A small firm builds working models to order for single customers. One customer gives demonstrations in pools and quiet freshwater lakes. He wants a radio-controlled diving saucer with a three-axis manipulator, which hovers before a small object, picks it up and brings it back while two cameras record. It should look like a working research submersible, with deck fittings and visible plumbing.

It must dive, hover and surface without needing headway, and turn on the spot. The pilot steers by eye. On a lost signal, a leak or a low battery it must come up by itself. Charging must not mean taking the hull apart, and the arm must come off without opening the dry hull. An arm that hits something must not break its drives.

It must work with what the customer owns:
- a 40 MHz transmitter with eight channels
- an 18 V adaptor with a 5.5 x 2.1 mm plug
- two waterproof cameras, each 145 g and 103 x 42 x 45 mm, with a 1/4-20 UNC thread

| Item | Target or limit |
|---|---|
| Volume | 1 a year |
| Depth | 5 m, IP68 |
| Size, arm folded, aerial excepted | 550 x 550 x 500 mm |
| Mass ready to dive, lifted by one person | 14 kg at most |
| Supply | 12 V, 30 W, for 1 hour |
| Payload at the fingers, in air | 50 g |
| Object gripped | up to 20 mm across |
| Heel, arm anywhere in its range | 10 degrees at most |
| Head-on touch of a pool wall | 0.25 m/s, no damage |
| Selling price | about €15,000; this one order carries any tooling |

# The design

**What five metres and one lift ask for**

Five metres of water is 0.5 bar. On a floor of 148.5 mm radius that is 0.05 x π x 148.5² = 3.5 kN, and the dome takes as much from above. The mass is not free either, because a submarine weighs what it displaces. I estimate 12.5 litres for a dome of 300 mm diameter with its pod, floats and cameras, so it must weigh about 12.1 kg. A hull a tenth larger in every direction would displace 16.6 litres and break the 14 kg limit.

**Hovering on half a litre**

Diving planes need headway, which the brief rules out. A pump and bag would hover, but need a valve that holds 0.5 bar. I choose a piston tank: 84 mm bore and 82 mm stroke give 454 ml.

At depth the piston carries 0.05 x 5,542 = 277 N. Its M6 rod asks 277 N x 2.7 mm x 0.23 (slope plus friction) = 0.17 N m of the nut, before the ring's friction. The 0.2 N m gearmotor gives 0.2 x 42/18 = 0.47 N m, before losses. A stroke takes 82 mm / 1.8 mm/s = 46 s. The thread locks itself, so holding the piston costs no current. Reed switches end the stroke.

**A saucer that stays shut**

The hull parts at its widest circle, which gives a hand the widest opening. One 4 mm O-ring lies in a groove 3.1 mm deep and is squeezed by 22%. Water pressure closes this joint, so for the seal the eight M8 studs need only compress the ring and a foam strip that keeps grit out.

The ABS dome has a 2.5 mm wall and carries 0.05 x 150 / (2 x 2.5) = 1.5 MPa as a sphere. Its flat top, where the sheet thins to 2.1 mm, cannot work that way, so a 3 mm aluminium doubler lies under it. The PETG window is bonded on from outside, and the water presses it home.

The flat floor is the hard part. Alone, 2.8 mm of ABS would see 0.75 x 0.05 x 148² / 2.8² = 105 MPa by plate bending, more than twice its strength. A domed floor would carry the load but leave no flat seat for the battery. So an 8 mm aluminium plate backs the floor and passes 290 N to each of twelve posts under the lower ring. Its 1.2 kg is ballast that I need anyway. The tank's slot weakens it, and I estimate that it lifts 0.7 mm.

The same logic picks a lead battery: it is cheap, and a lighter one would be replaced by steel. Steel also lies in the pod, in two frame tubes and in seven trim discs.

**Turning on the spot**

One 40 mm propeller at the tail of the lower pod drives the boat, with a rudder behind it. Twin stern propellers could turn it at rest, but within the 300 mm frame their lever is 150 mm at most. A propeller across the bow has 218 mm. Its cylinder also holds a spot lamp and, with the arm folded, meets the wall first but for some dummy plumbing, so it hangs on a printed nylon beam that acts as a spring. At 0.25 m/s the boat brings 0.5 x 12.1 x 0.25² = 0.38 J. With an estimated 28 N/mm that means about 145 N and 5 mm.

Both motors sit in dry tubes and pull out with their aluminium closures, which lead heat into the water.

An open propeller can cut a hand, so each turns in a printed nylon cage. The slots are 4 mm wide and lie at least 2.5 mm from the blades, where ISO 13857 asks for 2 mm. Two screws hold each cage. The bow propeller also stays off while the arm moves.

**An arm that may hit things**

Motors in the hull would need rotating shafts through its wall. Instead each axis has a 20 mm gearmotor in its own sealed aluminium tube, so a failed seal drowns one motor and not the boat.

- **Shoulder.** The fingertips are 165 mm from the axis. The payload asks 0.05 x 9.81 x 0.16 = 0.08 N m. The arm weighs about 0.3 kg, and even with all of it 100 mm out it adds only 0.3 N m. The motor's 0.3 N m through 57:18 gives 0.95 N m, at 28 degrees a second.
- **Slew.** The pinion walks round a fixed gear, 94:36, which gives 0.78 N m at 34 degrees a second against little more than friction. The turret's bushes stand 42 mm apart between centres. Arm, payload and a 6 N knock, all taken at 189 mm, load each with about 42 N. The pinion pushes with up to 30 N, 25 mm below the lower bush, which adds 48 N there: 90 N on 10 x 10 mm, or 0.9 MPa.
- **Gripper.** An M3 screw moves a nut that rocks parallel links. The fingers open 25 mm in about 1.2 s. The screw holds its grip unpowered. I estimate 8 N at the tips.

Each motion ends on a stop or, as the gripper closes, finger on finger. But a 1000:1 gearbox can break its own teeth against a stop. So the slew and shoulder pinions slip at 0.3 N m, which at the shoulder means 0.95 / 0.165 = 5.8 N at the tips. The gripper's drive slips at 0.04 N m.

**One cable through a turning joint**

The slew needs only 150 degrees, so I use no slip ring. One 5 mm cable climbs the spindle's 6 mm bore and twists 75 degrees each way over 400 mm. A clamp at its top keeps that twist from the splices. Two moulded plugs on the port ladder let arm and bow cylinder come off. Compression glands seal the cables into the hull, and the leads to the dome lie in loops that let it lift 200 mm. The thin hoses and pipes outside are dummies.

**Made once**

With one order to carry the tooling, injection moulds are out, and a glass-fibre hull needs a mould and much finishing. I form both shells from 4 mm ABS sheet over simple forms, and rout their rings from sheet. Forming wants generous blends: 30 mm at the dome's top, 7 mm at the pan. Brackets and plates are cut by laser and bent, with 2 mm inside radii. Odd shapes such as deck boxes and clamps are printed in nylon powder, without tools. Gears, closures and spindles are turned, hobbed or milled from bar. Frame conduit, net floats, motors, glands and seals are bought.

**Building and opening it**

The floor plate goes onto the lower ring first, then the pan. Tank, servo, battery and tray follow from above. Pod and frame hang below. The dome closes the hull, and brackets, bow cylinder and arm go on outside. For charging, the aft hatch unscrews with its threaded plug and uncovers the socket and six vents, which let out any battery gas.

**Check against the brief**

The model that follows still lacks three changes that I call for below, and it cannot be released until all three are in it.

- **Depth 5 m, IP68:** to be tested, above all the slotted floor plate and the window.
- **Size:** met, about 480 x 470 x 433 mm with the arm folded, against 550 x 550 x 500 mm.
- **Mass:** met at 12.1 kg, set by displacement and finished with trim discs.
- **12 V, 30 W, 1 hour:** missed. 3.4 Ah x 12 V / 30 W is 1.36 hours on paper, but at 2.5 A lead gives only about 60% of that, or 0.8 hours. An hour asks 2.5 / 0.6 = 4.2 Ah, so a 5 Ah lead battery must go in; its extra weight replaces trim discs, and its place beside the tank has to be worked out.
- **Payload 50 g:** met in torque; the grip is to be tested.
- **20 mm object:** met, 25 mm.
- **Heel:** to be tested; I estimate 4 to 5 degrees each way.
- **Wall touch:** to be tested. Entrained water adds energy, and some dummy hoses and their block stand ahead of the cylinder and touch first. An arm held out ahead can touch before them, so it must be folded.
- **Hover and turning at rest:** to be tested in trim, with the thrust that the cages cost.
- **Surfacing by itself:** missed if a leak blows the fuse, otherwise to be tested. The controller empties the tank, but that needs power; with a blown fuse the boat stays down. Some of the frame's steel must become a drop weight on an electromagnet, which lets go when the current fails, with a pin to lock it ashore. Its size and the magnet's current have to be worked out.
- **Charging, arm removal:** met. The arm's plate shares one of the eight flange studs; the other seven keep the hull shut, and that nut goes back before a dive.
- **Arm collisions:** to be tested, once the clutches are set.
- **Customer's equipment:** met by a 5.5 x 2.1 mm socket that takes the 18 V and by two 1/4-20 camera mounts, but the radio's reach at 5 m is to be tested. The eight channels serve seven drives and the lamps.
- **Two cameras record:** missed for the pick-up. The top one looks ahead, but the side one is drawn looking astern; a place from which it sees the fingers has to be worked out.
- **One a year, €15,000:** not costed; parts and hours must be priced before release. Formed ABS, printed fittings, the lead battery and bought conduit and floats serve it.

Two more weak spots stay open, and the customer has yet to be asked about both. With only 0.4 kg of reserve it floats low, its window under water. The pilot must swing the arm out before lowering it.

design.py (build123d, millimetres) builds the pieces and their assembly, and ends with product, the parts list, where each made piece names the folder of its shop programs. Its other words: bodies: what moves as one, the first standing still; joins: how the copies of a body hold; joints: a tree, each at 0 in the pose drawn; stops: copies that meet at the end of a range; loops: pins that close a linkage; couples: gears, screws, belts and cables; cables: drawn only; order: each copy with the way it comes from, and how far; show: about six seconds of the product at work; along: threaded on before the wire is fixed; in_place: wound, tied or threaded where it sits; yearly: how many are made in a year; spec: the ratings, loads, sizes and flows of such a product; drives: what moves each axis; tools: tool points with their payload; balances: it walks, flies, swims or balances. Part 1 of 6:

FILE: design.py
"""30: a radio-controlled diving saucer with a three-axis manipulator.

The bow is -y and port is +x. Angles round the hull count from the bow toward port.
"""

import math
from collections import namedtuple

from build123d import *


X, Y, Z = Vector(1, 0, 0), Vector(0, 1, 0), Vector(0, 0, 1)
CUT, KEEP = Mode.SUBTRACT, Mode.INTERSECT
Drilled = namedtuple("Drilled", "at along d depth kind sink", defaults=("", 0))  # kind: "tap" or "ream"; sink: countersink diameter
PITCH = {2: 0.4, 2.5: 0.45, 3: 0.5, 4: 0.7, 5: 0.8, 6: 1, 8: 1.25}
TAP_DRILL = {2: 1.6, 3: 2.5, 4: 3.3, 5: 4.2, 6: 5, 8: 6.8}
CLEAR = {2: 2.4, 2.5: 2.9, 3: 3.4, 4: 4.5, 6: 6.6, 8: 8.5, 12: 12.4}
SINK, PILOT = 2.24, 2.3  # ISO 10642 head over its thread; pilot of a 2.9 tapping screw
BOND, ROUGH, RUN = 0.1, 0.4, 0.04  # play of a machined seat, of one that is printed or in raw tube, and of a journal
LEAD_IN = 20  # degrees, where an O-ring enters its bore: ISO 3601-2
CLINCH_HOLE, SMALL_WASHER_T = 4.2, 0.5  # self-clinching nut M3; ISO 7089 M3


def sin(angle):
    return math.sin(math.radians(angle))


def cos(angle):
    return math.cos(math.radians(angle))


def polar(r, angle):
    return r * cos(angle), r * sin(angle)


# Flange
FLANGE_R, RING_BORE_R, LOWER_BORE_R = 181, 138, 129
LOWER_Z, LOWER_T, UPPER_T = 181, 20, 10
GASKET_T, GASKET_GAP, GAP_WASHER_D = 3, 2, 16  # the foam only keeps grit from the hull's O-ring; a washer on each stud sets the gap
LAND_R, HULL_RING, HULL_GROOVE = 150, (283, 4), (5.3, 3.1)  # the O-ring, 50 Shore A, lies in a land that closes the gap
UPPER_Z = LOWER_Z + LOWER_T + GASKET_GAP
RIM_Z = UPPER_Z + UPPER_T
DOME_SEAT, DOME_GROOVE_R, PAN_SEAT, PAN_GROOVE_R = 6, (142.4, 147), 12, (146.5, 150.7)  # each shell stands unpainted in a groove full of methacrylate
STUD_R, STUD_COUNT, STUD_LENGTH, STUD_TOP_Z = 162, 8, 70, 235
STUD_ANGLES = [360 / STUD_COUNT * (k + 0.5) - 180 for k in range(STUD_COUNT)]
STERN_ANGLE, FIN_ANGLE, ARM_ANGLE, BOW_ANGLE = STUD_ANGLES[:3:-1]
STRUT_ANGLES = [a + 180 / STUD_COUNT for a in STUD_ANGLES]
POCKET_R, POCKET_ANGLES, POCKET_DEPTH, POCKET_CORNER = (158, 175), (1.5, 16), 2, 3.5
STRUT_R, STRUT_W, STRUT_H = (149.5, 177), 5, (13, 3)
WASHER_T, NUT_T, CAP_NUT_H, CAP_NUT_THREAD = 1.6, 6.8, 23, 14

# Dome: a sphere with a flat top; heights H count from the sphere's centre
DOME_R, DOME_CENTRE_Z, DOME_TOP_H, DOME_BLEND, DOME_SHEET, DOME_WALL = 150, 176, 137, 30, 4, 2.5
DOME_THINNING = 0.4  # the sheet thins most over the flat top
RIM_H = RIM_Z - DOME_CENTRE_Z
DOME_FOOT_H = RIM_H - DOME_SEAT + BOND
DOUBLER_D, DOUBLER_T = 108, 3  # bonded under the whole flat top, which then dishes 0.4 mm at 0.5 bar
RIB_ANGLES, RIB_T = (-135, -90, -45, 45, 90, 135), 4
RIB_FOOT_W, RIB_FOOT_T, RIB_FOOT_SLOPES, RIB_FOOT_TAB, COLLAR_RIB = 14, 1, (14.5, 61), 3, (2.5, 2)
OPENING_R, OPENING_MARGIN, OPENING_CORNER = (80, 121), 6, 4
PANE_H, PANE_SHEET, PANE_WALL, PANE_MARGIN = (81, 131), 3, 2, 2.2
Hoop = namedtuple("Hoop", "r h d start end")
LOW_HOOP, MID_HOOP = Hoop(146.5, 49, 3, 35, 325), Hoop(136.5, 81, 2, -166, 166)
SIDE_HOOP, GUARD_WIRE = Hoop(115, 109, 2, 46.1, 164), Hoop(115, 109, 2, -46, 46)
RIB_EDGE = [(149, RIM_H), (149, LOW_HOOP.h), (145, LOW_HOOP.h), (139, MID_HOOP.h), (135.5, MID_HOOP.h), (117.5, SIDE_HOOP.h), (114, SIDE_HOOP.h), (97, 135)]
SILL_SECTION, SILL_ANGLE, SILL_CLIPS = [(126, 82.5), (134.5, 82.5), (134.5, 85), (130, 88.5), (122, 88.5)], 44, (-40, 0, 40)
OUTER_BEAD, INNER_BEAD, MESH_T = (95, 137.5, 4), (77, 146, 3), 1.2  # r, h, d
MESH_RADII, MESH_COUNT, MESH_HOLE = (80.5, 84, 87.5, 91), 96, (2.4, 3.6)
LAMP_ANGLES, LAMP_AT, LAMP_SLOPE, LAMP_D, LAMP_SOCKET = (-140.5, -39.5, 39.5, 140.5), (97, 140), 50, 8, 8
STRIP_ANGLES, STRIP_SLOPES, STRIP_T, RIB_EYE_D = (95, 130), (53.5, 57), 4, 8
LADDER_ANGLE, LADDER_W, LADDER_T, LADDER_ROD, RUNG_PITCH = 54, 12.5, 0.6, 1.3, 7
LADDER_PATH = [(148.6, 48.5), (138.2, 81), (96.2, 139.9), (80.8, 147.1)]  # over two hoops and the outer bead
PLUG_D, PLUG_L, PLUG_PITCH, PLUG_DROP = 10, 66, 11.5, 22  # moulded M8 plug and socket, mated, on the port ladder
PLUG_CLIP_AT, PLUG_CLIP_L, PLUG_CLIP_WALL, PLUG_CLIP_MOUTH = (-31, -4), 6, 1.2, 9
LADDER_LAND = 1.4  # a wider rung at each bend
HATCH_SLOPE, HATCH_BASE_D, HATCH_TOP_D, HATCH_TOP, HATCH_COVER_D = 37.5, 74, 56, 166, 50
COVER_Z, COVER_PLAY, COVER_GAP = 163.5, 0.75, 1  # the cover turns clear of the collar, beside it and under it
WELL_D, WELL_FLOOR, WELL_HOLE, WELL_VENTS = 36, (150.3, 152.5), 25, (6, 9.5, 4.5)  # under the cover lie the charging socket and its vents: count, radius, diameter
HATCH_SEAT, HATCH_FLANGE, HATCH_THREAD, HATCH_PITCH, HATCH_THREAD_L = 164.5, (33, 1.5), 26, 1, 9
HATCH_BORE, HATCH_MOUTH, HATCH_BORE_L, HATCH_LAND_L = 29, 30.1, 4.6, 4.3
HATCH_RING, HATCH_GROOVE, HATCH_RING_Z = (26, 1.5), (26.5, 2), -2.5  # the greased ring seals in the bore, however lightly the plug is screwed home
HANDLE_D, HANDLE_H, HANDLE_PIN, HANDLE_PIN_Z = 7, 14, (2.5, 20), 11
JACK_D = 8  # DC socket 5.5 x 2.1, M8 x 1

# Deck
DECK_R, DECK_T, DECK_Z = 75, 1.5, 321.5
DECK_TOP_Z = DECK_Z + DECK_T
GRILLE_HOLE, GRILLE_PITCH = 3, 5
Housing = namedtuple("Housing", "x y length width height")  # middle, sizes along x, y, z
CABLE_BOX = Housing(30, 1, 44, 30, 18.5)
DECK_BOX, PLINTH = Housing(29, 33.5, 42, 33, 13), Housing(-37, 0, 38, 70, 18)
BOX_WALL, CABLE_LID_T = 2, 2
DECK_FIN = Housing(0, 51, 3, 30, 21)
AERIAL_AT, AERIAL_RAKE, AERIAL_FOOT, AERIAL_LENGTH, AERIAL_BASE = (0, -35), 35, 96, 340, (18, 1.5)
CABLE_D, THIN_CABLE_D, LEAD_D, LOOP_D = 5, 3, 3.5, 1.5
Gland = namedtuple("Gland", "d across height cable nut")  # a compression gland, whose cap nut squeezes its insert onto the cable
GLAND, SMALL_GLAND = Gland(8, 11, 11, CABLE_D, (13, 4)), Gland(6, 9, 9, THIN_CABLE_D, (10, 3))
GLAND_THREAD, GLAND_CORD, GLAND_GROOVE = 10, 1, (1.2, 0.8)
DECK_GLANDS = [((19, 1), GLAND), ((41, 1), GLAND), ((22, 33), SMALL_GLAND), (AERIAL_AT, SMALL_GLAND)]  # bow, arm, deck lamps, aerial
GLANDS_AT, DECK_JOINT_D, DECK_JOINT_H = [at for at, _ in DECK_GLANDS], 14, 10
CAMERA_L, CAMERA_W, CAMERA_H, CAMERA_SKIN = 103, 42, 45, 2
CAMERA_BUTTONS, CAMERA_PORTS, CAMERA_SCREWS = (-17, -3, 11), (-43, 43), [(-40, 12), (-13, 16), (13, 16), (39, 13)]
CAMERA_WAVE, CAMERA_WAVE_Z = [(-47, -3), (-36, -1), (-26, -2), (-13, 2), (0, -1), (13, 2), (26, -1), (38, 0), (47, -2)], (20, 24.5)
TIE_D, TIE_LOOP, TIE_Z = 1.6, 24, 15
PEDESTAL_H, KNOB_D = 45, 30
TRIPOD_D, TRIPOD_PITCH, TRIPOD_L = 6.35, 1.27, 5  # 1/4-20 UNC

# Hull fittings: M12 x 1 on a rubber washer
FITTING_D, FITTING_PITCH, FITTING_HEAD_D, FITTING_HEAD_T, FITTING_NUT_T = 12, 1, 20, 4, 6
POD_CABLE_HOLE, INLET_BORE, PYLON_TAP_L = 8, 3, 12
SEALING_T, SEALING_GAP = 2, 1.6

# Lower hull and chassis
PAN_Z, PAN_R, PAN_BLEND, PAN_SHEET, PAN_WALL = 156, (148.5, 150.5), 7, 4, 2.8
PAN_H = LOWER_Z + PAN_SEAT - PAN_Z - BOND
BALLAST_R, BALLAST_T = 141, 8  # the plate carries the ballast and backs the whole floor; its posts take the water's load to the lower ring
FLOOR_POST_R, FLOOR_POST_D, FLOOR_POST_COUNT, FLOOR_SCREW_L = 134.5, 10, 12, 35
FLOOR_POSTS_AT = [polar(FLOOR_POST_R, 360 / FLOOR_POST_COUNT * (k + 0.5)) for k in range(FLOOR_POST_COUNT)]
BALLAST_Z = PAN_Z + PAN_WALL
FLOOR_Z = BALLAST_Z + BALLAST_T
TRIM_D, TRIM_T, TRIM_STUD_L = 32, 15, 80
TRIM_AT, TRIM_COUNTS = [(-111, 0), (-70, 86), (86, -68)], (3, 4, 0)  # discs are added or moved until it floats level and a nearly full tank just sinks it
PYLON_Y, RUDDER_Y, INLET_AT, PROBE_AT = (-80, 5), 111, (-42, 92), (30, -95)
THROUGH_HULL = [(0, PYLON_Y[0]), (0, PYLON_Y[1]), (0, RUDDER_Y), INLET_AT]
BATTERY = Housing(-52, 0, 67, 134, 61)
STRAP_Y, STRAP_W, STRAP_T, STRAP_FOOT, PAD_L = (-42, 42), 14, 1.5, 18, 50
STOP_H, STOPS_AT = 15, [(BATTERY.x + 12, side * (BATTERY.width / 2 + 4)) for side in (-1, 1)]
STOPS_AT += [(BATTERY.x + side * (BATTERY.length / 2 + 4.5), -15) for side in (-1, 1)]
STRAP_SCREW_X = BATTERY.length / 2 + STRAP_FOOT - 5
POSTS_AT, POST_H = [(x, y) for x in (-103, 103) for y in (-28, 28)], 90
TRAY_R, TRAY_Y, TRAY_T = 112, (-86, 46), 3
TRAY_Z = FLOOR_Z + POST_H
TRAY_TOP_Z = TRAY_Z + TRAY_T
BOARD_L, BOARD_W, BOARD_T, BOARD_Y, BOARD_LIFT = 120, 80, 1.6, -4, 6
BOARD_HOLES = [(x * (BOARD_L / 2 - 5), y * (BOARD_W / 2 - 5)) for x in (-1, 1) for y in (-1, 1)]
SOCKETS = {"battery": (-42, 32), "switch": (-26, 33), "charge": (-12, 34), "deck lamps": (16, 33), "light": (28, 33), "servo": (42, 33), "receiver": (-54, 8), "probe": (-54, -10),
           "thruster": (-42, -33), "tank": (-26, -33), "bow": (-8, -33), "arm": (24, -33), "sensors": (54, 8)}
RECEIVER, MAIN_SWITCH, PROBE = Housing(-82, 0, 26, 38, 14), Housing(95, 0, 22, 36, 14), Housing(*PROBE_AT, 14, 12, 6)
AERIAL_PLUG = Housing(-80, -27, 20, 5, 5)
LIGHT_AT, LIGHT_W, LIGHT_H, LIGHT_LEAN = (13, -72), 36, 36, 10
LIGHT_LEDS, LIGHT_PLUG = [(-6.5, 27), (6.5, 27), (6.5, 11)], (-8, 10)
SERVO, SERVO_EAR_Z, SERVO_HOLES, SERVO_Z = Housing(10, 0, 40, 20, 38), 10, (48, 10), 195
SERVO_FOOT_X, FOOT_T = 37, 4
COUPLING_D, COUPLING_H, SPLINE_D, SPLINE_H = 12, 16, 6, 6

# Piston tank, along its own z from the wet end
TANK_AT, TANK_D, TANK_BORE, TANK_RELIEF = (50, 81, 208), 90, 84, 85.4
TANK_MOUTH, TANK_BLEND_R = 86.8, 2  # the dry mouth takes the ring even with the piston against the relief's wall
TANK_FLANGE, HEAD_SPIGOT, END_SPIGOT = 6, 6, 12
STROKE, OVERTRAVEL = 82, 3  # 450 ml between the two switches, and room beyond each
PISTON_L, PISTON_PLAY, PISTON_GROOVE, PISTON_RECESS = 20, 0.3, (78.8, 4), (24, 4)
TANK_L = HEAD_SPIGOT + PISTON_L + STROKE + 2 * OVERTRAVEL + END_SPIGOT
TANK_ROD_L, TANK_ROD_IN, GUIDE_AT, GUIDE_D, GUIDE_L, GUIDE_IN = 105, 8, (0, -32), 4, 103, 9  # rod, guide and ring run in PTFE silicone grease
MAGNET_R, SENSOR_ANGLE, SENSOR_LEAD = 35, 40, 4  # a reed switch closes so far before the magnet is under it
TANK_BEARING, BEARING_TIGHT, SHIM_T = (12, 28, 8), 0.01, 0.5
NUT_GEAR_TEETH, NUT_GEAR_FACE, NUT_GEAR_Z, NUT_GEAR_HUB, NUT_GEAR_THREAD = 42, 5, 20, 3.8, 12
TANK_MOTOR_D, TANK_MOTOR_L, TANK_MOTOR_HOLES, TANK_DRIVE_TURN = 25, 52, 17, 70
TANK_POSTS, TANK_POST_H, TANK_PLATE_T = [(-20, 20), (20, 20)], 18, 3
CRADLE_AT, CRADLE_W, CRADLE_T, CRADLE_SCREW_X, BELLY_SLOT = (20, 95), 110, 14, 50, (46, 144)
HOSE_D, HOSE_BORE, HOSE_BEND, INLET_L, BARB_L, PORT_D, PORT_L, CLIP_L = 7, 4, 20, 21, 11, 5, 10, 5

# Frame: 16 mm conduit; its uprights stand under four of the studs
TUBE_D, TUBE_WALL, SOCKET_D, ELBOW_BEND, ELBOW_LEG, TEE_L, TEE_H, TEE_STOP = 16, 1.5, 20, 10, 22, 28, 22, 9
FRAME_Z, FRAME_FRONT = SOCKET_D / 2, -99
FRAME_X = FRAME_REAR = STUD_R * sin(ARM_ANGLE)
SIDE_TUBE_L, CROSS_TUBE_L = round(FRAME_REAR - FRAME_FRONT - 2 * ELBOW_BEND - 2), round(2 * FRAME_X - 2 * ELBOW_BEND - 2)
SKID_WEIGHT_D, SKID_WEIGHT_L = 12.7, 215  # in the stern and starboard tubes, against the arm and the bow cylinder
UPRIGHT_ANGLES, UPRIGHT_L = (-STERN_ANGLE, -ARM_ANGLE, ARM_ANGLE, STERN_ANGLE), LOWER_Z - FRAME_Z - TEE_STOP
SIDE_PLATE_X, SIDE_PLATE_W, SIDE_PLATE_H, SIDE_PLATE_T, SIDE_PLATE_TAB, SIDE_PLATE_SCREWS = 153, (70, 54), 90, 1.5, 17, [(10, -22), (10, 22)]

# Pod, along its own z from the tube's bow end
POD_Z, POD_Y, POD_D, POD_BORE, POD_L = 75, -165, 40, 34, 233
POD_SEAT, POD_RELIEF, POD_SEAT_L = 35, 36.4, 18  # both ends are bored; the relief lets the O-ring pass the screw holes untouched
NOSE_L, NOSE_D, NIPPLE_D, NIPPLE_L, POD_SPIGOT = 29, 36, 9, 8, 8
SLEEVE_Z, SLEEVE_D, SLEEVE_LIP_D, SLEEVE_COLLAR_D, SLEEVE_RINGS = (-13, 57), 46, 50, 52, (12, 32)
TAIL_L, TAIL_D, TAIL_CUP, TAIL_GROOVE, TAIL_SCREW_Z = 12, 28, 8, (31.8, 2.7), 4  # the tail pulls out with its motor
KEEL_D, KEEL_L, KEEL_Z = 32, 140, 20  # it lies on the bottom of the pipe, bedded in resin
POD_COLLAR_W, POD_COLLAR_WALL, POD_COLLAR_H, PYLON_D, PYLON_THREAD = 25, 3, 38, 16, 21
PYLON_L = PAN_Z - SEALING_GAP - POD_Z - POD_D / 2 - 1
RUDDER_Z, RUDDER_T, STOCK_D, STOCK_BORE, STOCK_IN, STOCK_SEAL_D = 147, 1.5, 6, 6.1, 55, 10
RUDDER_OUTLINE = [(-12, 0), (69, 0), (69, -61), (13, -86), (-12, -86)]
RUDDER_TUBE_L = 23.4
STOCK_L = round(SERVO_Z - SPLINE_H - 1 - RUDDER_Z + STOCK_IN)

# Thruster motors, 385 frame with a long threaded shaft
THRUSTER_D, THRUSTER_L, THRUSTER_SHAFT, THRUSTER_HOLES, THRUSTER_WALL, THRUSTER_RECESS = 27.7, 38, (3, 30), 16, 9, 24
THRUSTER_BOSS, THRUSTER_BORE, PROP_HUB_L, PROP_THREAD = (10, 2.5), 3.3, 10, 7
SEAL_D, SEAL_T, SEAL_TIGHT, SEAL_LIP = 8, 2, 0.2, 0.3  # a lip seal is so much over its seat and under its shaft
MAIN_PROP_D, BOW_PROP_D = 40, 26
CAGE_PLAY, CAGE_WALL, CAGE_SLOT, CAGE_BAR, CAGE_END, CAGE_HEAD_D = 2.5, 2, 4, 1.5, (34.5, 36.5), 6.4  # the slots keep fingers from the blades: ISO 13857
MAIN_CAGE_Z, BOW_CAGE_Z, CAGE_SCREW_Z = (-1, 10), (8.5, 20), 14  # where each cage sits on its closure

# Rim brackets; radii from the hull's axis
BRACKET_W, BRACKET_T, LEG_R, FOOT_Z, FOOT_R, BEND_R = 20, 2, 185, 177, 216, 2
LEG_SCREW_Z, FOOT_SCREW_R = (187.5, 197.5), 199.5
RAIL_R, RAIL_D, RAIL_OVER, CLAMP_W, CLAMP_H, CLAMP_R = 208, 4, 2, 12, 10, (194.5, 214)
RAIL_Z = FOOT_Z + RAIL_D / 2
RAILS = [(-FIN_ANGLE, BOW_ANGLE), (ARM_ANGLE, FIN_ANGLE)]
FLOAT_D, FLOAT_L, FLOAT_END_R, FLOAT_BORE, FLOAT_STEP, FLOAT_GROUPS = 35, 43, 9, 5.2, 12.6, (-90, -45, 0, 90)
BLUE_FLOAT_R, BLUE_FLOAT_Z, BLUE_FLOAT_ANGLES = 209, 213, (-ARM_ANGLE, FIN_ANGLE)
BAND_T, BAND_R, BAND_Z, TONGUE_Z = 3, 180, (167, 202), 183
BAND_CENTRE_Y = (LEG_R - BAND_R) / cos(180 - FIN_ANGLE)
STERN_STUD = Vector(polar(STUD_R, STERN_ANGLE - 90)) - Y * BAND_CENTRE_Y  # seen from the band's centre
STERN_FACING = 90 + math.degrees(math.atan2(STERN_STUD.Y, STERN_STUD.X))
STERN_REACH = math.sqrt(BAND_R ** 2 - (BRACKET_W / 2) ** 2) - STERN_STUD.length
STERN_SCREW_Z, STERN_LEG_Z = (177, 193), 170
FIN_POST_Z, FIN_POST_T, FIN_SCREW_Z, FIN_T, FIN_KINK, FIN_L, FIN_Z, FIN_CORNER = (182, 262), 3, (238, 255), 3, 18, 82, (222, 260, 294), 5
SIDE_MOUNT_ANGLE, SIDE_MOUNT_Z, SIDE_MOUNT_OUT, SIDE_MOUNT_RISE = -121, 185, 47, 27
RED_CAMERA_YAW = -6
SPOOL_R, SPOOL_Z, SPOOL_D, HOLDER_W, HOLDER_SCREW_R = (175, 216), 240, 26, 16, 184.4
BUOY_D, BUOY_R, BUOY_Z, BUOY_ANGLE = 50, 176, 254, 145
RIM_BOX_R, RIM_BOX_Y, RIM_BOX_SIZE, RIM_BOX_LID = 166, 19.5, (28, 29, 22), 6
THIMBLE_D, THIMBLE_H, THIMBLE_ROWS, THIMBLE_PITS = (21, 17), 16, 5, 24
STERN_GRILLE, STERN_GRILLE_ANGLE, STERN_GRILLE_R = (22, 35, 1.5), 172.5, 166
GUARD_STRIP_ANGLES, GUARD_STRIP_Z, GUARD_STRIP_T = (27, 63), (174, 194), 2

# Bow cylinder, along its own z toward port
BOW_AT, BOW_D, BOW_BORE, BOW_TUBE_Z = (0, -218.5, 228), 56, 50, (-57, 56)
BOW_SEAT, BOW_RELIEF, BOW_RELIEF_Z, BEZEL_SPIGOT = 51, 52.6, 48, 8  # both ends are bored; the relief lets the O-ring pass the screw hole untouched
RIBBED_D, RIBBED_COUNT, RIBBED_GROOVE = 60, 36, (1.8, 0.8)
LAMP_RING_Z, MOTOR_CAP_Z, MOTOR_CAP_END = (BOW_TUBE_Z[0], -41), (44, 82), 2  # both ribbed pieces are only covers
BEZEL_Z, BEZEL_D, BEZEL_NECK_D, BEZEL_LIP, APERTURE_D, LENS_Z, LENS_D, LENS_T = -71, 58, 54, (36, 2), 30, -65, 35, 3
RING_CORD, RING_GROOVE = 3, 2.5
CAP_SPIGOT_Z, CAP_GROOVE, CAP_SEAL_Z, CAP_SCREW_Z, CAP_SCREW_ANGLE = 38, (46.2, 4), 42, 52, 40  # the collar pulls out with its motor
CAP_BAND_Z, BOW_CABLE_Z, LOOP_PAD_Z, LOOP_PAD_ANGLES = (60, 65), 71, 73, (25, 160)
LAMP_BAND_D, LAMP_BAND_W = 58, 3.8
THRUSTER_COLLAR_D, THRUSTER_COLLAR_L, BOW_MOTOR_Z = 30, 16, 78
COLLAR_PORT, COLLAR_PORT_Z = (6, 4, 4), 94
COLLAR_RING_D, COLLAR_GROOVE = 28, (28.4, 2.4)  # the groove holds the black ring against the cap
CUP_D, CUP_BORE, CUP_FLANGE, CUP_POTTING = 46, 36, 2, (8, 11)  # the collar's cup round the motor
BOW_LEDS = [(z, angle) for z in (-29, 26) for angle in (138, 160, 182, 204)]
WALKWAY_Z, WALKWAY_W, ARCH_Z, ARCH_ANGLES = (-24, 37), 10, (-36, -25), (20, 125)
BEAM_R, BEAM_T, BEAM_Z, BEAM_PAD_Z, BEAM_BLEND, BOW_CRADLE_W = 185.5, 6, (189, 205), 183, 6, 44

# Arm base. The turret's x points the way the arm does, its y along the shoulder axis
SLEW_R, SLEW_HEADING, SLEW_RANGE = 221, 135, (0, 150)  # the slew pinion passes the flange nut, however its corners stand
PLATE_D, PLATE_T, PLATE_END_D, GUSSET_R = 72, 3, 26, (196, 208)
KEY_R, KEY_L, KEY_Y = 199, 8, (BRACKET_W + BRACKET_T) / 2  # the gusset's tabs keep the plate from turning on its stud
GUSSET_BLOCK_R, GUSSET_BLOCK_L, GUSSET_BLOCK_H, GUSSET_SCREW_Z, PLATE_SCREW_PITCH = 198, 17, 12, -8, 9  # the block ties the plate to the gusset
PLATE_Z = RIM_Z + BRACKET_T
GEAR_Z = PLATE_Z + PLATE_T
SLEW_MODULE, SLEW_TEETH, SLEW_PINION_TEETH, BACKLASH = 0.6, 94, 36, 0.08
SLEW_CENTRES = SLEW_MODULE * (SLEW_TEETH + SLEW_PINION_TEETH) / 2
GEAR_HUB_D, GEAR_HUB_H, GEAR_FACE, GEAR_HOLE_D, GEAR_HOLE_R, DOWEL_ANGLE, GEAR_BORE = 53, 3, 5, 13, 16.5, 15, 10.03
SLEW_STOP_R, SLEW_PIN, SLEW_PIN_IN, STOP_HEAD = 23.5, (4, 16), 5, (5.5, 3)  # a pin under the slew saddle meets two screw heads on the fixed gear
SPINDLE_D, SPINDLE_BORE, SPINDLE_SHOULDER, SPINDLE_TAIL, SPINDLE_CHAMFER = 10, 6, (14, 9), 18, 0.6
SPINDLE_Z = GEAR_Z + GEAR_HUB_H + GEAR_FACE
THRUST_GROOVES = (2.4, 5)
THRUST_D, THRUST_H, TOP_COLLAR_D, TOP_COLLAR_H, END_PLAY = 19, 8, 20, 5, 0.2
TURRET_BUSH, SHOULDER_BUSH, BUSH_FLANGE = (10, 12, 10, 18), (6, 8, 6, 12), 1  # bore, outside, length, flange
BUSH_TIGHT = 0.08
TURRET_Z = SPINDLE_Z + SPINDLE_SHOULDER[1] + THRUST_H + BUSH_FLANGE
TURRET_W, TURRET_Y, TURRET_H, TURRET_WALL, TURRET_BAR, TURRET_SLOT, TURRET_CORNER = 21, (-19.5, 18), 52, 6, 10, 4, 3.5
SPINDLE_TOP_Z = TURRET_Z + TURRET_H + BUSH_FLANGE + END_PLAY + TOP_COLLAR_H
HANGING_FLOAT_R = SLEW_R + 24
JUNCTION_Z, JUNCTION_H, JUNCTION_D, JUNCTION_BORE, JUNCTION_FLOOR = SPINDLE_TOP_Z + 0.5, 26, (17, 15), 12, 7.5
JUNCTION_LEADS, JUNCTION_SCREWS, JUNCTION_FOOT_T = [polar(3, a) for a in (-90, 30, 150)], [(-6.5, 15), (6.5, 15)], 3
JUNCTION_ROOM = (13, 20)  # the six splices lie between these heights
CABLE_CLAMP, CABLE_CLAMP_PITCH, CABLE_SQUEEZE = (4, 16, 6), 9.6, 0.6  # under the resin a clamp takes the cable's twist and pull

# Sealed drives: a 20 mm gearmotor with a 4 mm shaft in a yellow tube
DRIVE_D, DRIVE_BORE, DRIVE_L, DRIVE_WALL, DRIVE_SHAFT_BORE = 23, 20.2, 84, 5, 7.1
MOTOR_D, MOTOR_L, MOTOR_SHAFT, MOTOR_FLAT, MOTOR_HOLES, MOTOR_BOSS = 20, 46, (4, 18), 1.5, 15, (7, 0.6)
SADDLE_L, SADDLE_T, SADDLE_SCREWS, BAND_PITCH, TUBE_BAND_W, TUBE_BAND_T = 52, 8, 31.5, 40, 7, 0.8
DRIVE_LIFT = SADDLE_T + DRIVE_D / 2
SLEW_DRIVE_Z, SLEW_SADDLE_Z, SPARE_BOLTS, EYE_D, EYE_H, EYE_Y = 234, 264, (-3, 7), 15, 16, -16.5
PINION_FACE, PINION_HUB, PINION_HUB_D, SLEW_HUB_D, PINION_BORE, PINION_GAP = 6, 6.5, 12, 16, 4.02, 1
# The slew and shoulder pinions slip at 0.3 N m: a disc spring presses each onto its core's head with 210 N, and the nut is set with a torque gauge
CORE_HEAD, CORE_D, CORE_PITCH, CORE_L, CORE_THREAD_L, SHOULDER_CORE_GAP = (12, 4.6), 7, 0.75, 14, 3, 3.2
DISC_SPRING, CORE_NUT, SLEW_RECESS_D = (14, 7.2, 0.5, 0.7), (10, 2), 15  # DIN 2093 B 14: outside, bore, thickness and fitted height, 0.9 when free
POTTING_H, POTTED_L = 13, 7
TUBE_POTTING_Z, DAM_T = (-77, -65), 3  # resin over a foam disc shuts each tube, and its cap is only a cover

# Shoulder
SHOULDER_Z, ARM_Y, ARM_SLOPE, SHOULDER_RANGE = 272, 92, 36, (-45, 75)
SHOULDER_MODULE, WHEEL_TEETH, PINION_TEETH, LOCK_TEETH = 0.8, 57, 18, 24
SHOULDER_CENTRES = SHOULDER_MODULE * (WHEEL_TEETH + PINION_TEETH) / 2
BLOCK_L, BLOCK_H, BLOCK_SCREW_Z, SHOULDER_DRIVE_Y = 18, 28, 9.5, 33
SHOULDER_CAP_TURN = 45  # its nozzle leans toward the turret, so that the lead passes the plugs on the ladder as the arm slews
STOP_T, STOP_HUB_D, STOP_R, STOP_PIN, STOP_PINS_AT = 2, 13, 15, (3, 10), [(-7.5, 10.5), (7.5, -10.5)]  # a finger on the shaft meets two pins in the block
SHOULDER_SADDLE_Y, SIDE_SCREW_Y = TURRET_Y[0] + SADDLE_L / 2, (-16, 15)
SHAFT_D, SHAFT_HEX, HEX_HOLE, SHAFT_Y = 6, 7, 7.06, (6, 80)
HEX_Y = TURRET_Y[1] + BLOCK_L + BUSH_FLANGE + END_PLAY / 2
WHEEL_L, WHEEL_BOSS, WHEEL_FACE, WHEEL_HUB_D, WHEEL_HOLE_D, WHEEL_HOLE_R = 16.6, 2, 5, 13, 6, 14
BOOT_Y, LOCK_FACE, LOCK_HUB = (47, 65), 5.5, (9, 5.4)
CLIP_AT, CLIP_WAY, CLIP_W = Vector(-19, 28, 283), Vector(-1, 1.5, -0.6), 6  # holds the gripper's lead clear of the wheel

# Arm, along its own x from the shoulder axis
ARM_DRIVE_X, ARM_SADDLE_X, TAIL_CAP_L = 37, -5, 27
NOSE_X, NOSE_COLLAR_D, TONGUE_L, TONGUE_W, TONGUE_T, TONGUE_TOP = (28, 38), 29, 21, 22, 3, 14.5
FOREARM_W, FOREARM_T, FOREARM_X, FOREARM_ROOT_SCREWS, FOREARM_TIP_SCREWS = 7, 1.5, (39, 80, 102, 115), (44, 53), (107, 112)
JOINT_X, JOINT_D, JOINT_BORE_L, RAM_X = (46, 94), 8, 8, 68
# The gripper's drive slips at 0.04 N m: a wave washer presses a disc on the motor's shaft onto the floor of a cup, and the lid is set with a torque gauge
CLUTCH_X, CLUTCH_D, CLUTCH_THREAD, CLUTCH_PITCH, CLUTCH_LID_T, GRIP_SHAFT_L = ARM_DRIVE_X + 1, 14, 12, 0.5, 2.5, 12
CLUTCH_DISC, WAVE_WASHER, CLUTCH_PILOT_L = (11, 2), (11, 7, 0.5), 1.5  # the washer is 1.2 high when free, and presses with 23 N
CLUTCH_DEPTH = CLUTCH_LID_T + WAVE_WASHER[2] + CLUTCH_DISC[1]
PIPE_BEND, LINE_BEND = 3, 5
PIPE_D, PIPE_Z, PIPE_OFFSETS, PIPE_CORNER, PIPE_ENDS, MANIFOLD_T = 1.5, 18, (-4.5, -2, 2, 4.5), (-45.5, 10), (-2, -8), 6
LINE_PATH, LOOP_BLOCK, LOOP_PITCH = [(28, 22), (80, 22), (102, 14), (113, 10.5)], (12, 5, 5), 2.8

# Gripper, along its own x from the links' pivots
GRIP_X, GRIP_T, GRIP_W, GRIP_BAR, GRIP_LUG, NECK_W, NUT_POCKET_W, GRIP_CORNER = 126, 10, 36, (-10.5, -7), 3, 8, 9.7, 1.8
NECK_X = JOINT_X[1] + SHIM_T + END_PLAY / 2 - GRIP_X  # behind it a polymer washer takes the screw's thrust
PIVOT_Y, LINK_L, LINK_W, LINK_T, LINK_PLAY, LINK_ANGLE = (8.5, 14.5), 17, 4.4, 1.5, 0.1, 10
PIN_D, PIN_TIGHT, PIN_HEAD, PIN_SET_HEAD, PIN_HOLE = 2, 0.02, (3.8, 1.2), (2.8, 0.4), 2.1
PIN_SLOT = (1, 0.5)  # as wide as the smallest cutter
JAW_FACE, FINGER_L, GRIP_OPENING = 2.4, 22, 25
NUT_L, NUT_W, NUT_PIN_Y, NUT_PIN_D, NUT_PIN_L, FORK_L = 4, 9.5, 2.9, 1.5, 14, 7
SCREW_D, SCREW_X, CLIP_GROOVE, SCREW_LAND, SCREW_RELIEF = 4, (87, 136), (3.2, 0.7), 1, (2.3, 1.3)
CRANK = PIVOT_Y[0] - NUT_PIN_Y


def nut_place(opening):
    """How far ahead of the pivots the gripper's nut stands when the fingers are so far apart."""
    return CRANK * math.tan(math.asin((opening / 2 + JAW_FACE - PIVOT_Y[0]) / LINK_L))


NUT_X = CRANK * math.tan(math.radians(LINK_ANGLE))
STOP_X, BUFFER_D, BUFFER_T, STOP_NUT_T = nut_place(GRIP_OPENING) + NUT_L / 2, 6, 1.5, 1.5  # the opening ends on a rubber buffer with a steel face, before two locked nuts

# Holes that are drilled in a jig
HULL_HOLE = CLEAR[FITTING_D]
DOME_HOLES = [Drilled((*at, DOME_TOP_H), -Z, gland.d + 2 * BOND, 6) for at, gland in DECK_GLANDS]
HATCH_WAY = Vector(0, *polar(1, HATCH_SLOPE))
DOME_HOLES += [Drilled(tuple(HATCH_WAY * DOME_R), -HATCH_WAY, WELL_HOLE, 6)]
WELL_HOLES = [Drilled((*polar(WELL_VENTS[1], 360 * (k + 0.5) / WELL_VENTS[0]), WELL_FLOOR[1]), -Z, WELL_VENTS[2], 4) for k in range(WELL_VENTS[0])]
HANDLE_HOLES = [Drilled((HANDLE_D / 2, 0, HANDLE_PIN_Z), -X, HANDLE_PIN[0] + BOND, HANDLE_D + 1)]
PAN_HOLES = [Drilled((x, y, 0), Z, HULL_HOLE, 6) for x, y in THROUGH_HULL]
STRAP_SCREWS_AT = [(BATTERY.x + side * STRAP_SCREW_X, y) for y in STRAP_Y for side in (-1, 1)]
CRADLE_SCREWS_AT = [(TANK_AT[0] + side * CRADLE_SCREW_X, TANK_AT[1] - z) for z in CRADLE_AT for side in (-1, 1)]
SERVO_FEET_AT = [(SERVO.x + side * SERVO_FOOT_X, RUDDER_Y) for side in (-1, 1)]
BALLAST_HOLES = [Drilled((x, y, BALLAST_T), -Z, 4, BALLAST_T + 2, "tap") for x, y in STRAP_SCREWS_AT + CRADLE_SCREWS_AT + SERVO_FEET_AT + POSTS_AT + STOPS_AT]
BALLAST_HOLES += [Drilled((x, y, BALLAST_T), -Z, 6, BALLAST_T + 2, "tap") for x, y in TRIM_AT]
BALLAST_HOLES += [Drilled((x, y, 0), Z, CLEAR[4], BALLAST_T + 1, "", 4 * SINK) for x, y in FLOOR_POSTS_AT]
TRIM_HOLES = [Drilled((0, 0, TRIM_T), -Z, CLEAR[6], TRIM_T + 1)]
UPRIGHT_HOLES = [Drilled((0, 0, UPRIGHT_L), -Z, 8, 20, "tap")]
POD_HOLES = [Drilled((0, POD_D / 2, PYLON_Y[1] - POD_Y), -Y, POD_CABLE_HOLE, 6)]
POD_HOLES += [Drilled((0, side * POD_D / 2, POD_L - POD_SPIGOT + TAIL_SCREW_Z), -side * Y, CLEAR[3], 3) for side in (-1, 1)]
TAIL_HOLES = [Drilled((0, side * (POD_RELIEF - BOND) / 2, TAIL_SCREW_Z), -side * Y, 3, 5.5, "tap") for side in (-1, 1)]
BRACKET_HOLES = [Drilled((LEG_R - STUD_R, 0, z - RIM_Z), -X, CLINCH_HOLE, BRACKET_T + 1) for z in LEG_SCREW_Z]
STERN_BRACKET_HOLES = [Drilled((STERN_REACH, 0, z - RIM_Z), -X, CLINCH_HOLE, BRACKET_T + 1) for z in STERN_SCREW_Z]
STERN_BRACKET_HOLES += [Drilled((HOLDER_SCREW_R - STUD_R, 0, BRACKET_T), -Z, CLINCH_HOLE, BRACKET_T + 1)]
BOW_TUBE_HOLES = [Drilled((*polar(BOW_D / 2, angle), z), -Vector(polar(1, angle)), 8.1, 5) for z, angle in BOW_LEDS]
BOW_TUBE_HOLES += [Drilled((*polar(BOW_D / 2, CAP_SCREW_ANGLE), CAP_SCREW_Z), -Vector(polar(1, CAP_SCREW_ANGLE)), CLEAR[3], 5)]
CUP_HOLES = [Drilled((*polar((BOW_RELIEF - BOND) / 2, CAP_SCREW_ANGLE), CAP_SCREW_Z - BOW_MOTOR_Z), -Vector(polar(1, CAP_SCREW_ANGLE)), 3, 5.2, "tap")]
CUP_HOLES += [Drilled((CUP_D / 2, 0, BOW_CABLE_Z - BOW_MOTOR_Z), -X, CUP_POTTING[0], 7)]
CAGE_HOLES = [Drilled((side * THRUSTER_COLLAR_D / 2, 0, CAGE_SCREW_Z), -side * X, 3, 3, "tap") for side in (-1, 1)]
DOWEL_AT = polar(GEAR_HOLE_R, DOWEL_ANGLE)
GEAR_HOLES = [Drilled((*polar(GEAR_HOLE_R, a), GEAR_HUB_H + GEAR_FACE), -Z, GEAR_HOLE_D, 10) for a in range(DOWEL_ANGLE + 60, 360, 120)]
GEAR_HOLES += [Drilled((*DOWEL_AT, GEAR_HUB_H + GEAR_FACE), -Z, 3.03, 10, "ream")]
SLEW_STOP_GAP = 2 * math.degrees(math.asin((SLEW_PIN[0] + STOP_HEAD[0]) / 4 / SLEW_STOP_R))
SLEW_STOPS_AT = [polar(SLEW_STOP_R, a) for a in (SLEW_RANGE[0] - SLEW_STOP_GAP, SLEW_RANGE[1] + SLEW_STOP_GAP)]
GEAR_HOLES += [Drilled((*at, GEAR_HUB_H + GEAR_FACE), -Z, 3, 9.5, "tap") for at in SLEW_STOPS_AT]
GEAR_TURN = SLEW_HEADING - ARM_ANGLE  # a tooth of the fixed gear points at the pinion
PLATE_HOLES = [Drilled((*polar(GEAR_HOLE_R, DOWEL_ANGLE + GEAR_TURN), PLATE_T), -Z, 3.03, PLATE_T + 2, "ream")]
PLATE_SCREWS_X = (-PLATE_SCREW_PITCH / 2, PLATE_SCREW_PITCH / 2)
PLATE_HOLES += [Drilled((GUSSET_BLOCK_R - SLEW_R + x, 0, PLATE_T), -Z, CLEAR[3], PLATE_T + 1, "", 3 * SINK) for x in PLATE_SCREWS_X]
GUSSET_BLOCK_HOLES = [Drilled((x, 0, 0), -Z, 3, 6.5, "tap") for x in PLATE_SCREWS_X]
GUSSET_BLOCK_HOLES += [Drilled((0, side * BRACKET_W / 2, GUSSET_SCREW_Z), -side * Y, 3, 5.5, "tap") for side in (-1, 1)]
TOP_COLLAR_HOLES = [Drilled((TOP_COLLAR_D / 2, 0, TOP_COLLAR_H / 2), -X, 3, 7, "tap")]
AXIS_H = SHOULDER_Z - TURRET_Z
TURRET_HOLES = [
    Drilled((0, 0, TURRET_H), -Z, TURRET_BUSH[1], TURRET_H + 2, "ream"),
    Drilled((0, TURRET_Y[1], AXIS_H), -Y, SHOULDER_BUSH[3] + BOND, TURRET_WALL + 1),
    *[Drilled((0, TURRET_Y[1], AXIS_H + z), -Y, 3, TURRET_WALL + 3, "tap") for z in (-BLOCK_SCREW_Z, BLOCK_SCREW_Z)],
    *[Drilled((0, TURRET_Y[0], SLEW_SADDLE_Z - TURRET_Z + side * SADDLE_SCREWS / 2), Y, 3, TURRET_WALL + 1.5, "tap") for side in (-1, 1)],
    *[Drilled((TURRET_W / 2, y, AXIS_H), -X, 3, 5.5, "tap") for y in SIDE_SCREW_Y],
    Drilled((0, EYE_Y, TURRET_H), -Z, 3, 5.5, "tap"),
    *[Drilled((x, y, TURRET_H), -Z, 3, 6, "tap") for x, y in JUNCTION_SCREWS],
]
BLOCK_HOLES = [Drilled((0, 0, BLOCK_L), -Z, SHOULDER_BUSH[1], BLOCK_L + 2, "ream")]
BLOCK_HOLES += [Drilled((0, y, BLOCK_L), -Z, CLEAR[3], BLOCK_L + 1, "", 3 * SINK) for y in (-BLOCK_SCREW_Z, BLOCK_SCREW_Z)]
STOP_PIN_Z = BLOCK_L + BUSH_FLANGE + STOP_T - STOP_PIN[1] - 0.2
BLOCK_HOLES += [Drilled((x, y, BLOCK_L), -Z, STOP_PIN[0] + 0.03, BLOCK_L - STOP_PIN_Z, "ream") for x, y in STOP_PINS_AT]
BAND_HOLES = [Drilled((x, side * DRIVE_D / 2, SADDLE_T / 2), -side * Y, 3, 6.5, "tap") for x in (-BAND_PITCH / 2, BAND_PITCH / 2) for side in (-1, 1)]
SADDLE_SCREWS_X = [(-SADDLE_SCREWS / 2, SADDLE_SCREWS / 2), [y - SHOULDER_SADDLE_Y for y in SIDE_SCREW_Y]]
SLEW_SADDLE_HOLES, SHOULDER_SADDLE_HOLES = (BAND_HOLES + [Drilled((x, 0, SADDLE_T), -Z, CLEAR[3], SADDLE_T + 1, "", 3 * SINK) for x in xs] for xs in SADDLE_SCREWS_X)
SLEW_SADDLE_HOLES += [Drilled((x, DRIVE_D / 2, SADDLE_T / 2), -Y, 3, 7, "tap") for x in SPARE_BOLTS]
SLEW_PIN_HOLE = Drilled((-SADDLE_L / 2, 0, SLEW_STOP_R + TURRET_Y[0]), X, SLEW_PIN[0] + 0.03, SLEW_PIN_IN, "ream")
SLEW_SADDLE_HOLES += [SLEW_PIN_HOLE]
ARM_SADDLE_HOLES = BAND_HOLES + [Drilled((-ARM_SADDLE_X, 0, SADDLE_T), -Z, SHAFT_HEX, SADDLE_T + 1), Drilled((-ARM_SADDLE_X, DRIVE_D / 2, SADDLE_T / 2), -Y, 3, 10, "tap")]
DRIVE_HOLES = [Drilled((x, 0, 0), -Z, CLEAR[2.5], DRIVE_WALL + 1, "", 2.5 * SINK) for x in (-MOTOR_HOLES / 2, MOTOR_HOLES / 2)]
THRUSTER_SCREW_HOLES = [Drilled((x, 0, THRUSTER_WALL), -Z, CLEAR[2.5], THRUSTER_WALL + 1, "", 2.5 * SINK) for x in (-THRUSTER_HOLES / 2, THRUSTER_HOLES / 2)]
PINION_HOLES = [Drilled((PINION_HUB_D / 2, 0, PINION_HUB / 2), -X, 3, PINION_HUB_D / 2 - 0.5, "tap")]
SLEW_PINION_HOLES = [Drilled((0, SLEW_HUB_D / 2, CORE_HEAD[1] / 2), -Y, 3.1, 3)]  # the core's set screw goes in through it
CORE_HOLES = [Drilled((0, CORE_HEAD[0] / 2, CORE_HEAD[1] / 2), -Y, 3, CORE_HEAD[0] / 2 - 0.5, "tap")]
LOCK_HOLES = [Drilled((SHOULDER_MODULE * (LOCK_TEETH / 2 + 1), 0, LOCK_FACE / 2), -X, 3, 9.5, "tap")]
COUPLING_HOLES = [Drilled((COUPLING_D / 2, 0, z), -X, 3, 4.5, "tap") for z in (5, COUPLING_H - 2.8)]
PIVOTS_AT = [(0, side * y) for side in (-1, 1) for y in PIVOT_Y]
GRIP_HOLES = [Drilled((NECK_X, 0, 0), X, SCREW_D + 0.1, GRIP_BAR[1] - NECK_X + 1)]
GRIP_HOLES += [Drilled((x - GRIP_X, 0, GRIP_T / 2), -Z, 2, GRIP_T + 1, "tap") for x in FOREARM_TIP_SCREWS]
NUT_HOLES = [Drilled((-NUT_L / 2, 0, 0), X, 3, NUT_L + 1.5, "tap")] + [Drilled((0, y, GRIP_T / 2), -Z, NUT_PIN_D + 0.05, GRIP_T + 1) for y in (-NUT_PIN_Y, NUT_PIN_Y)]
CLUTCH_DIMPLE, DIMPLE = ([Drilled((SCREW_D / 2, 0, x), -X, 3.1, 0.26)] for x in (JOINT_X[0] + JOINT_BORE_L / 2, JOINT_X[1] - JOINT_BORE_L / 2))  # for the joint's set screws
CLUTCH_LID_HOLES = [Drilled((x, 0, 0), Z, 1.5, 1.2) for x in (-4, 4)]  # for a pin spanner
LINK_HOLES = [Drilled((x, 0, LINK_T), -Z, PIN_D, LINK_T + 1, "ream") for x in (0, LINK_L)]
PISTON_HOLES = [Drilled((*GUIDE_AT, PISTON_L), -Z, GUIDE_D + BOND, GUIDE_IN), Drilled((*polar(MAGNET_R, SENSOR_ANGLE), PISTON_L), -Z, 6 + BOND, 3)]
PISTON_HOLES += [Drilled((0, 0, PISTON_L - PISTON_RECESS[1]), -Z, 6, TANK_ROD_IN + 1, "tap")]
END_TOP = END_SPIGOT + TANK_FLANGE
TANK_END_HOLES = [Drilled((*GUIDE_AT, END_TOP), -Z, GUIDE_D + 0.3, END_TOP + 1), Drilled((MAGNET_R, 0, END_TOP), -Z, 5, END_TOP + 1)]  # guide and vent
TANK_END_HOLES += [Drilled(tuple(Vector(x, y, END_TOP).rotate(Axis.Z, TANK_DRIVE_TURN)), -Z, 3, 8, "tap") for x, y in TANK_POSTS]
END_SCREW_ANGLES = range(20, 360, 90)

TANK_END_HOLES += [Drilled((*polar((TANK_RELIEF - BOND) / 2, a), END_SPIGOT / 2), -Vector(polar(1, a)), 4, 11, "tap") for a in END_SCREW_ANGLES]
CYLINDER_HOLES = [Drilled((*polar(TANK_D / 2, a), TANK_L - END_SPIGOT / 2), -Vector(polar(1, a)), CLEAR[4], 5) for a in END_SCREW_ANGLES]


# Features that many pieces share

def aim(at, z=Z, x=None):
    """A place whose z points the given way."""
    return Plane(origin=at, z_dir=z, x_dir=x).location


def rim(angle, r=0, z=0):
    """A place on the hull, with x pointing outward."""
    return Rot(0, 0, angle - 90) * Pos(r, 0, z)


def rod(d, z0, z1, mode=Mode.ADD, at=Location()):
    with Locations(at * Pos(0, 0, (z0 + z1) / 2)):
        Cylinder(d / 2, abs(z1 - z0), mode=mode)


def bore(d, z0, z1, at=Location()):
    rod(d, z0, z1, CUT, at)


def cone(d0, d1, z0, z1, mode=Mode.ADD, at=Location()):
    with Locations(at * Pos(0, 0, (z0 + z1) / 2)):
        Cone(d0 / 2, d1 / 2, z1 - z0, mode=mode)


def block(x0, x1, y0, y1, z0, z1, mode=Mode.ADD, at=Location()):
    with Locations(at * Pos((x0 + x1) / 2, (y0 + y1) / 2, (z0 + z1) / 2)):
        Box(abs(x1 - x0), abs(y1 - y0), abs(z1 - z0), mode=mode)


def slab(length, width, z0, z1, corner=0, mode=Mode.ADD, at=Location()):
    """A centred block with round upright corners."""
    with BuildSketch(at * Pos(0, 0, z0)) as outline:
        RectangleRounded(length, width, corner) if corner else Rectangle(length, width)
    extrude(outline.sketch, z1 - z0, mode=mode)


def hexagon(across, z0, z1, mode=Mode.ADD, at=Location()):
    with BuildSketch(at * Pos(0, 0, z0)) as outline:
        RegularPolygon(across / 2, 6, major_radius=False)
    extrude(outline.sketch, z1 - z0, mode=mode)


def stick(a, b, d):
    rod(d, 0, (Vector(b) - Vector(a)).length, at=aim(a, Vector(b) - Vector(a)))


def ball(d, at=(0, 0, 0), mode=Mode.ADD):
    with Locations(at):
        Sphere(d / 2, mode=mode)


def pilot_of(hole):
    """Diameter and depth of the drill that goes before a tap or reamer."""
    if hole.kind == "tap":
        return TAP_DRILL[hole.d], hole.depth + 2 * PITCH[hole.d]
    return (round(hole.d - 0.2, 1), hole.depth + 0.5) if hole.kind == "ream" else (hole.d, hole.depth)


def drill(holes):
    for hole in holes:
        at, (d, depth) = aim(hole.at, hole.along), pilot_of(hole)
        bore(hole.d, -0.5, hole.depth, at)
        bore(d, 0, depth, at)
        cone(d, 0, depth, depth + 0.3 * d, CUT, at)
        if hole.sink:
            cone(hole.sink, hole.d, 0, (hole.sink - hole.d) / 2, CUT, at)


def ease(part, size, *heights):
    """Chamfers the round edges of a turned piece: all of an end face's, or one given as (z, d)."""
    rounds = [e for e in part.edges().filter_by(GeomType.CIRCLE) if e.is_closed and math.hypot(e.arc_center.X, e.arc_center.Y) < 0.01]
    wanted = [h if isinstance(h, tuple) else (h, 0) for h in heights]
    chamfer([e for e in rounds if any(abs(e.arc_center.Z - z) < 0.01 and (not d or abs(2 * e.radius - d) < 0.01) for z, d in wanted)], size)


def ring_mouth(seat, relief, z0, z1):
    """A relief from z0 to the tube's end at z1, and the cone that leads an O-ring from it into its seat."""
    bore(relief, z0, z1)
    cone(seat, relief, z0 - (relief - seat) / 2 / math.tan(math.radians(LEAD_IN)), z0, CUT)


def strip(points, thickness, radius=BEND_R, plane=Plane.XZ):
    """The edge view of a bent strip, from its middle line and inside radius."""
    with BuildLine() as middle:
        FilletPolyline(points, radius=radius + thickness / 2)
    left, right = (middle.wire().offset_2d(thickness / 2, side=side, closed=False) for side in (Side.LEFT, Side.RIGHT))
    ends = [Edge.make_line(left @ k, min((right @ 0, right @ 1), key=lambda p: (p - left @ k).length)) for k in (0, 1)]
    return plane * Face(Wire([*left.edges(), *right.edges(), *ends]))


def teeth(module, count):
    """Outline of a spur gear, 20 degrees, with a tooth on +x."""
    pitch_r = module * count / 2
    base, tip, root = pitch_r * cos(20), pitch_r + module, pitch_r - 1.25 * module
    involute = lambda r: math.sqrt((r / base) ** 2 - 1) - math.acos(base / r)
    half = lambda r: math.degrees((math.pi * module / 2 - BACKLASH) / 2 / pitch_r + involute(pitch_r) - involute(max(r, base)))
    flank, step, edges = (max(base, root), pitch_r, tip), 360 / count, []
    for angle in (k * step for k in range(count)):
        for side in (-1, 1):
            edges.append(Edge.make_three_point_arc(*(polar(r, angle + side * half(r)) for r in flank)))
            if root < base:
                edges.append(Edge.make_line(polar(root, angle + side * half(root)), polar(base, angle + side * half(base))))
        edges.append(Edge.make_three_point_arc(*(polar(tip, angle + side * half(tip)) for side in (-1, 0, 1))))
        edges.append(Edge.make_three_point_arc(*(polar(root, angle + a) for a in (half(root), step / 2, step - half(root)))))
    return Wire(edges)


def gear(module, count, z0, z1, inside=0):
    extrude(Pos(0, 0, z0) * Face(teeth(module, count), [Wire.make_circle(inside / 2)] if inside else []), z1 - z0, dir=Z)


def bent_wire(points, d, radius):
    with BuildPart() as part:
        with BuildLine() as path:
            FilletPolyline(points, radius=radius)
        with BuildSketch(Plane(origin=points[0], z_dir=Vector(points[1]) - Vector(points[0]))):
            Circle(d / 2)
        sweep(path=path.wire())
    return part.part


def wire_arc(r, d, angle):
    """Wire rolled about z, from +x on."""
    with BuildPart() as part:
        with BuildSketch(Plane.XZ), Locations((r, 0)):
            Circle(d / 2)
        revolve(revolution_arc=angle)
    return part.part


def tube(d, inside, z0, z1, holes=()):
    with BuildPart() as part:
        rod(d, z0, z1)
        if inside:
            bore(inside, z0, z1)
        drill(holes)
    return part.part


def screw_head(d, at):
    """A slotted head, shaped in one with its piece."""
    rod(d, 0, 1.4, at=at)
    slab(d, 0.8, 0.7, 1.4, mode=CUT, at=at)


def perforation(xs, ys, size, keep=lambda x, y: True):
    return [Pos(x, y) * Face.make_rect(size, size) for x in xs for y in ys if keep(x, y)]


def spaced(count, pitch):
    return [(k - (count - 1) / 2) * pitch for k in range(count)]


# Standard parts

def make_pan_screw(d, length):
    head_d, head_h = {2: (4, 1.6), 2.5: (5, 2.1), 2.9: (5.5, 2.4), 3: (5.6, 2.4), 4: (8, 3.1)}[d]
    with BuildPart() as part:
        rod(head_d, 0, head_h)
        fillet(part.edges().sort_by(Axis.Z)[-1], head_h / 2)
        rod(d, -length, 0)
        for turn in (0, 90):
            slab(0.9 * d, 0.22 * d, head_h / 2, head_h, mode=CUT, at=Rot(0, 0, turn))
    return part.part


def make_sunk_screw(d, length):
    with BuildPart() as part:
        cone(d, SINK * d, -(SINK - 1) * d / 2, 0)
        rod(d, -length, 0)
        hexagon(0.65 * d, -d / 2, 0, CUT)
    return part.part


def make_set_screw(d, length):
    with BuildPart() as part:
        rod(d, -length, 0)
        ease(part, 0.35, -length)
        hexagon(d / 2, -0.4 * length, 0, CUT)
    return part.part


def make_cap_screw(d, length, head_d, head_h):
    with BuildPart() as part:
        rod(head_d, 0, head_h)
        ease(part, 0.25, head_h)
        rod(d, -length, 0)
        hexagon(d - 0.5, 0.45 * head_h, head_h, CUT)
    return part.part


def make_bolt(d, length, across, head):
    with BuildPart() as part:
        hexagon(across, 0, head)
        rod(d, -length, 0)
    return part.part


def make_nut(d, across, height):
    with BuildPart() as part:
        rod(across / cos(30) + 0.02, 0, height)
        ease(part, 0.07 * across, 0, height)
        hexagon(across, 0, height, KEEP)
        bore(d, 0, height)
    return part.part


def make_cap_nut(d, across, hex_h, height, thread):
    dome = across - 0.1
    with BuildPart() as part:
        rod(dome, 0, height)
        fillet(part.edges().sort_by(Axis.Z)[-1], 0.48 * dome)
        hexagon(across, 0, hex_h)
        bore(d, 0, thread)
    return part.part


def make_standoff(d, across, height, thread):
    with BuildPart() as part:
        hexagon(across, 0, height)
        rod(d, -thread, 0)
        bore(d, height - min(3 * d, height - 0.6), height)
    return part.part


def make_e_clip(groove, outside, thickness):
    with BuildPart() as part:
        rod(outside, 0, thickness)
        bore(groove, 0, thickness)
        block(-outside, 0, -0.42 * groove, 0.42 * groove, 0, thickness, CUT)
    return part.part


def make_o_ring(inside, cord):
    with BuildPart() as part:
        Torus((inside + cord) / 2, cord / 2)
    return part.part


def make_clinch_nut():
    with BuildPart() as part:
        rod(6.3, 0, 1.5)
        rod(CLINCH_HOLE, -0.9, 0)
        bore(3, -0.9, 1.5)
    return part.part


def make_lip_seal(shaft, seat=SEAL_D):
    return tube(seat + SEAL_TIGHT, shaft - SEAL_LIP, 0, SEAL_T)


def make_potting(hole, cable, length):
    """Resin that fills a cable's hole; its mouth is z = 0."""
    return tube(hole - RUN, cable, -length, 0)


def make_bush(inside, outside, length, flange):
    with BuildPart() as part:
        rod(outside + BUSH_TIGHT, -length, 0)
        rod(flange, 0, BUSH_FLANGE)
        bore(inside, -length, BUSH_FLANGE)
        ease(part, 0.3, (-length, outside + BUSH_TIGHT), (BUSH_FLANGE, inside))
    return part.part


def make_motor(d, length, shaft, holes, boss, screw=2.5):
    """A can motor or gearmotor; the front face is z = 0 and the shaft points to +z."""
    with BuildPart() as part:
        rod(d, -length, 0)
        ease(part, 0.8, -length)
        rod(boss[0], 0, boss[1])
        bore(shaft + BOND, -8, boss[1])
        for side in (-1, 1):
            bore(screw, -4, 0, Pos(side * holes / 2, 0))
            slab(2.5, 0.5, -length - 4, -length, at=Pos(0, side * d / 4))
    return part.part


def make_motor_shaft(d, length, flat=0):
    with BuildPart() as part:
        rod(d, -7.9, length)
        ease(part, 0.3, length)
        if flat:
            block(flat, d, -d, d, DRIVE_WALL + 0.5, length, CUT)
    return part.part


def make_propeller(d, blades, hub, chord, pitch):
    slope = math.degrees(math.atan(pitch / (0.7 * math.pi * d)))  # flat blades, set as at 0.7 of the radius
    with BuildPart() as part:
        rod(hub, 0, PROP_HUB_L)
        fillet(part.edges().sort_by(Axis.Z)[-1], 0.42 * hub)
        for k in range(blades):
            with BuildSketch(Rot(0, 0, 360 * k / blades) * Pos(d / 4 + 0.8, 0, 4) * Rot(slope, 0, 0)):
                Ellipse(d / 4 - 0.8, chord / 2)
            extrude(amount=0.4, both=True)
        bore(THRUSTER_SHAFT[0], 0, PROP_THREAD)
    return part.part


def make_led(d, length):
    with BuildPart() as part:
        rod(d, 0, length)
        fillet(part.edges().sort_by(Axis.Z)[-1], 0.47 * d)
    return part.part


def make_module(housing):
    with BuildPart() as part:
        slab(housing.length, housing.width, 0, housing.height, 2)
        chamfer(part.edges().group_by(Axis.Z)[-1], 0.8)
    return part.part


# Hull

def ring_pocket(side):
    """One of the shallow fields between a strut and a stud; the strut lies on +x."""
    with BuildSketch() as pocket:
        Circle(POCKET_R[1])
        Circle(POCKET_R[0], mode=CUT)
        Polygon((0, 0), *(polar(2 * FLANGE_R, side * a) for a in POCKET_ANGLES[::side]), align=None, mode=KEEP)
        fillet(pocket.vertices(), POCKET_CORNER)
    return pocket.sketch


def ring_groove(radii, z0, z1):
    add(tube(2 * radii[1], 2 * radii[0], z0, z1), mode=CUT)
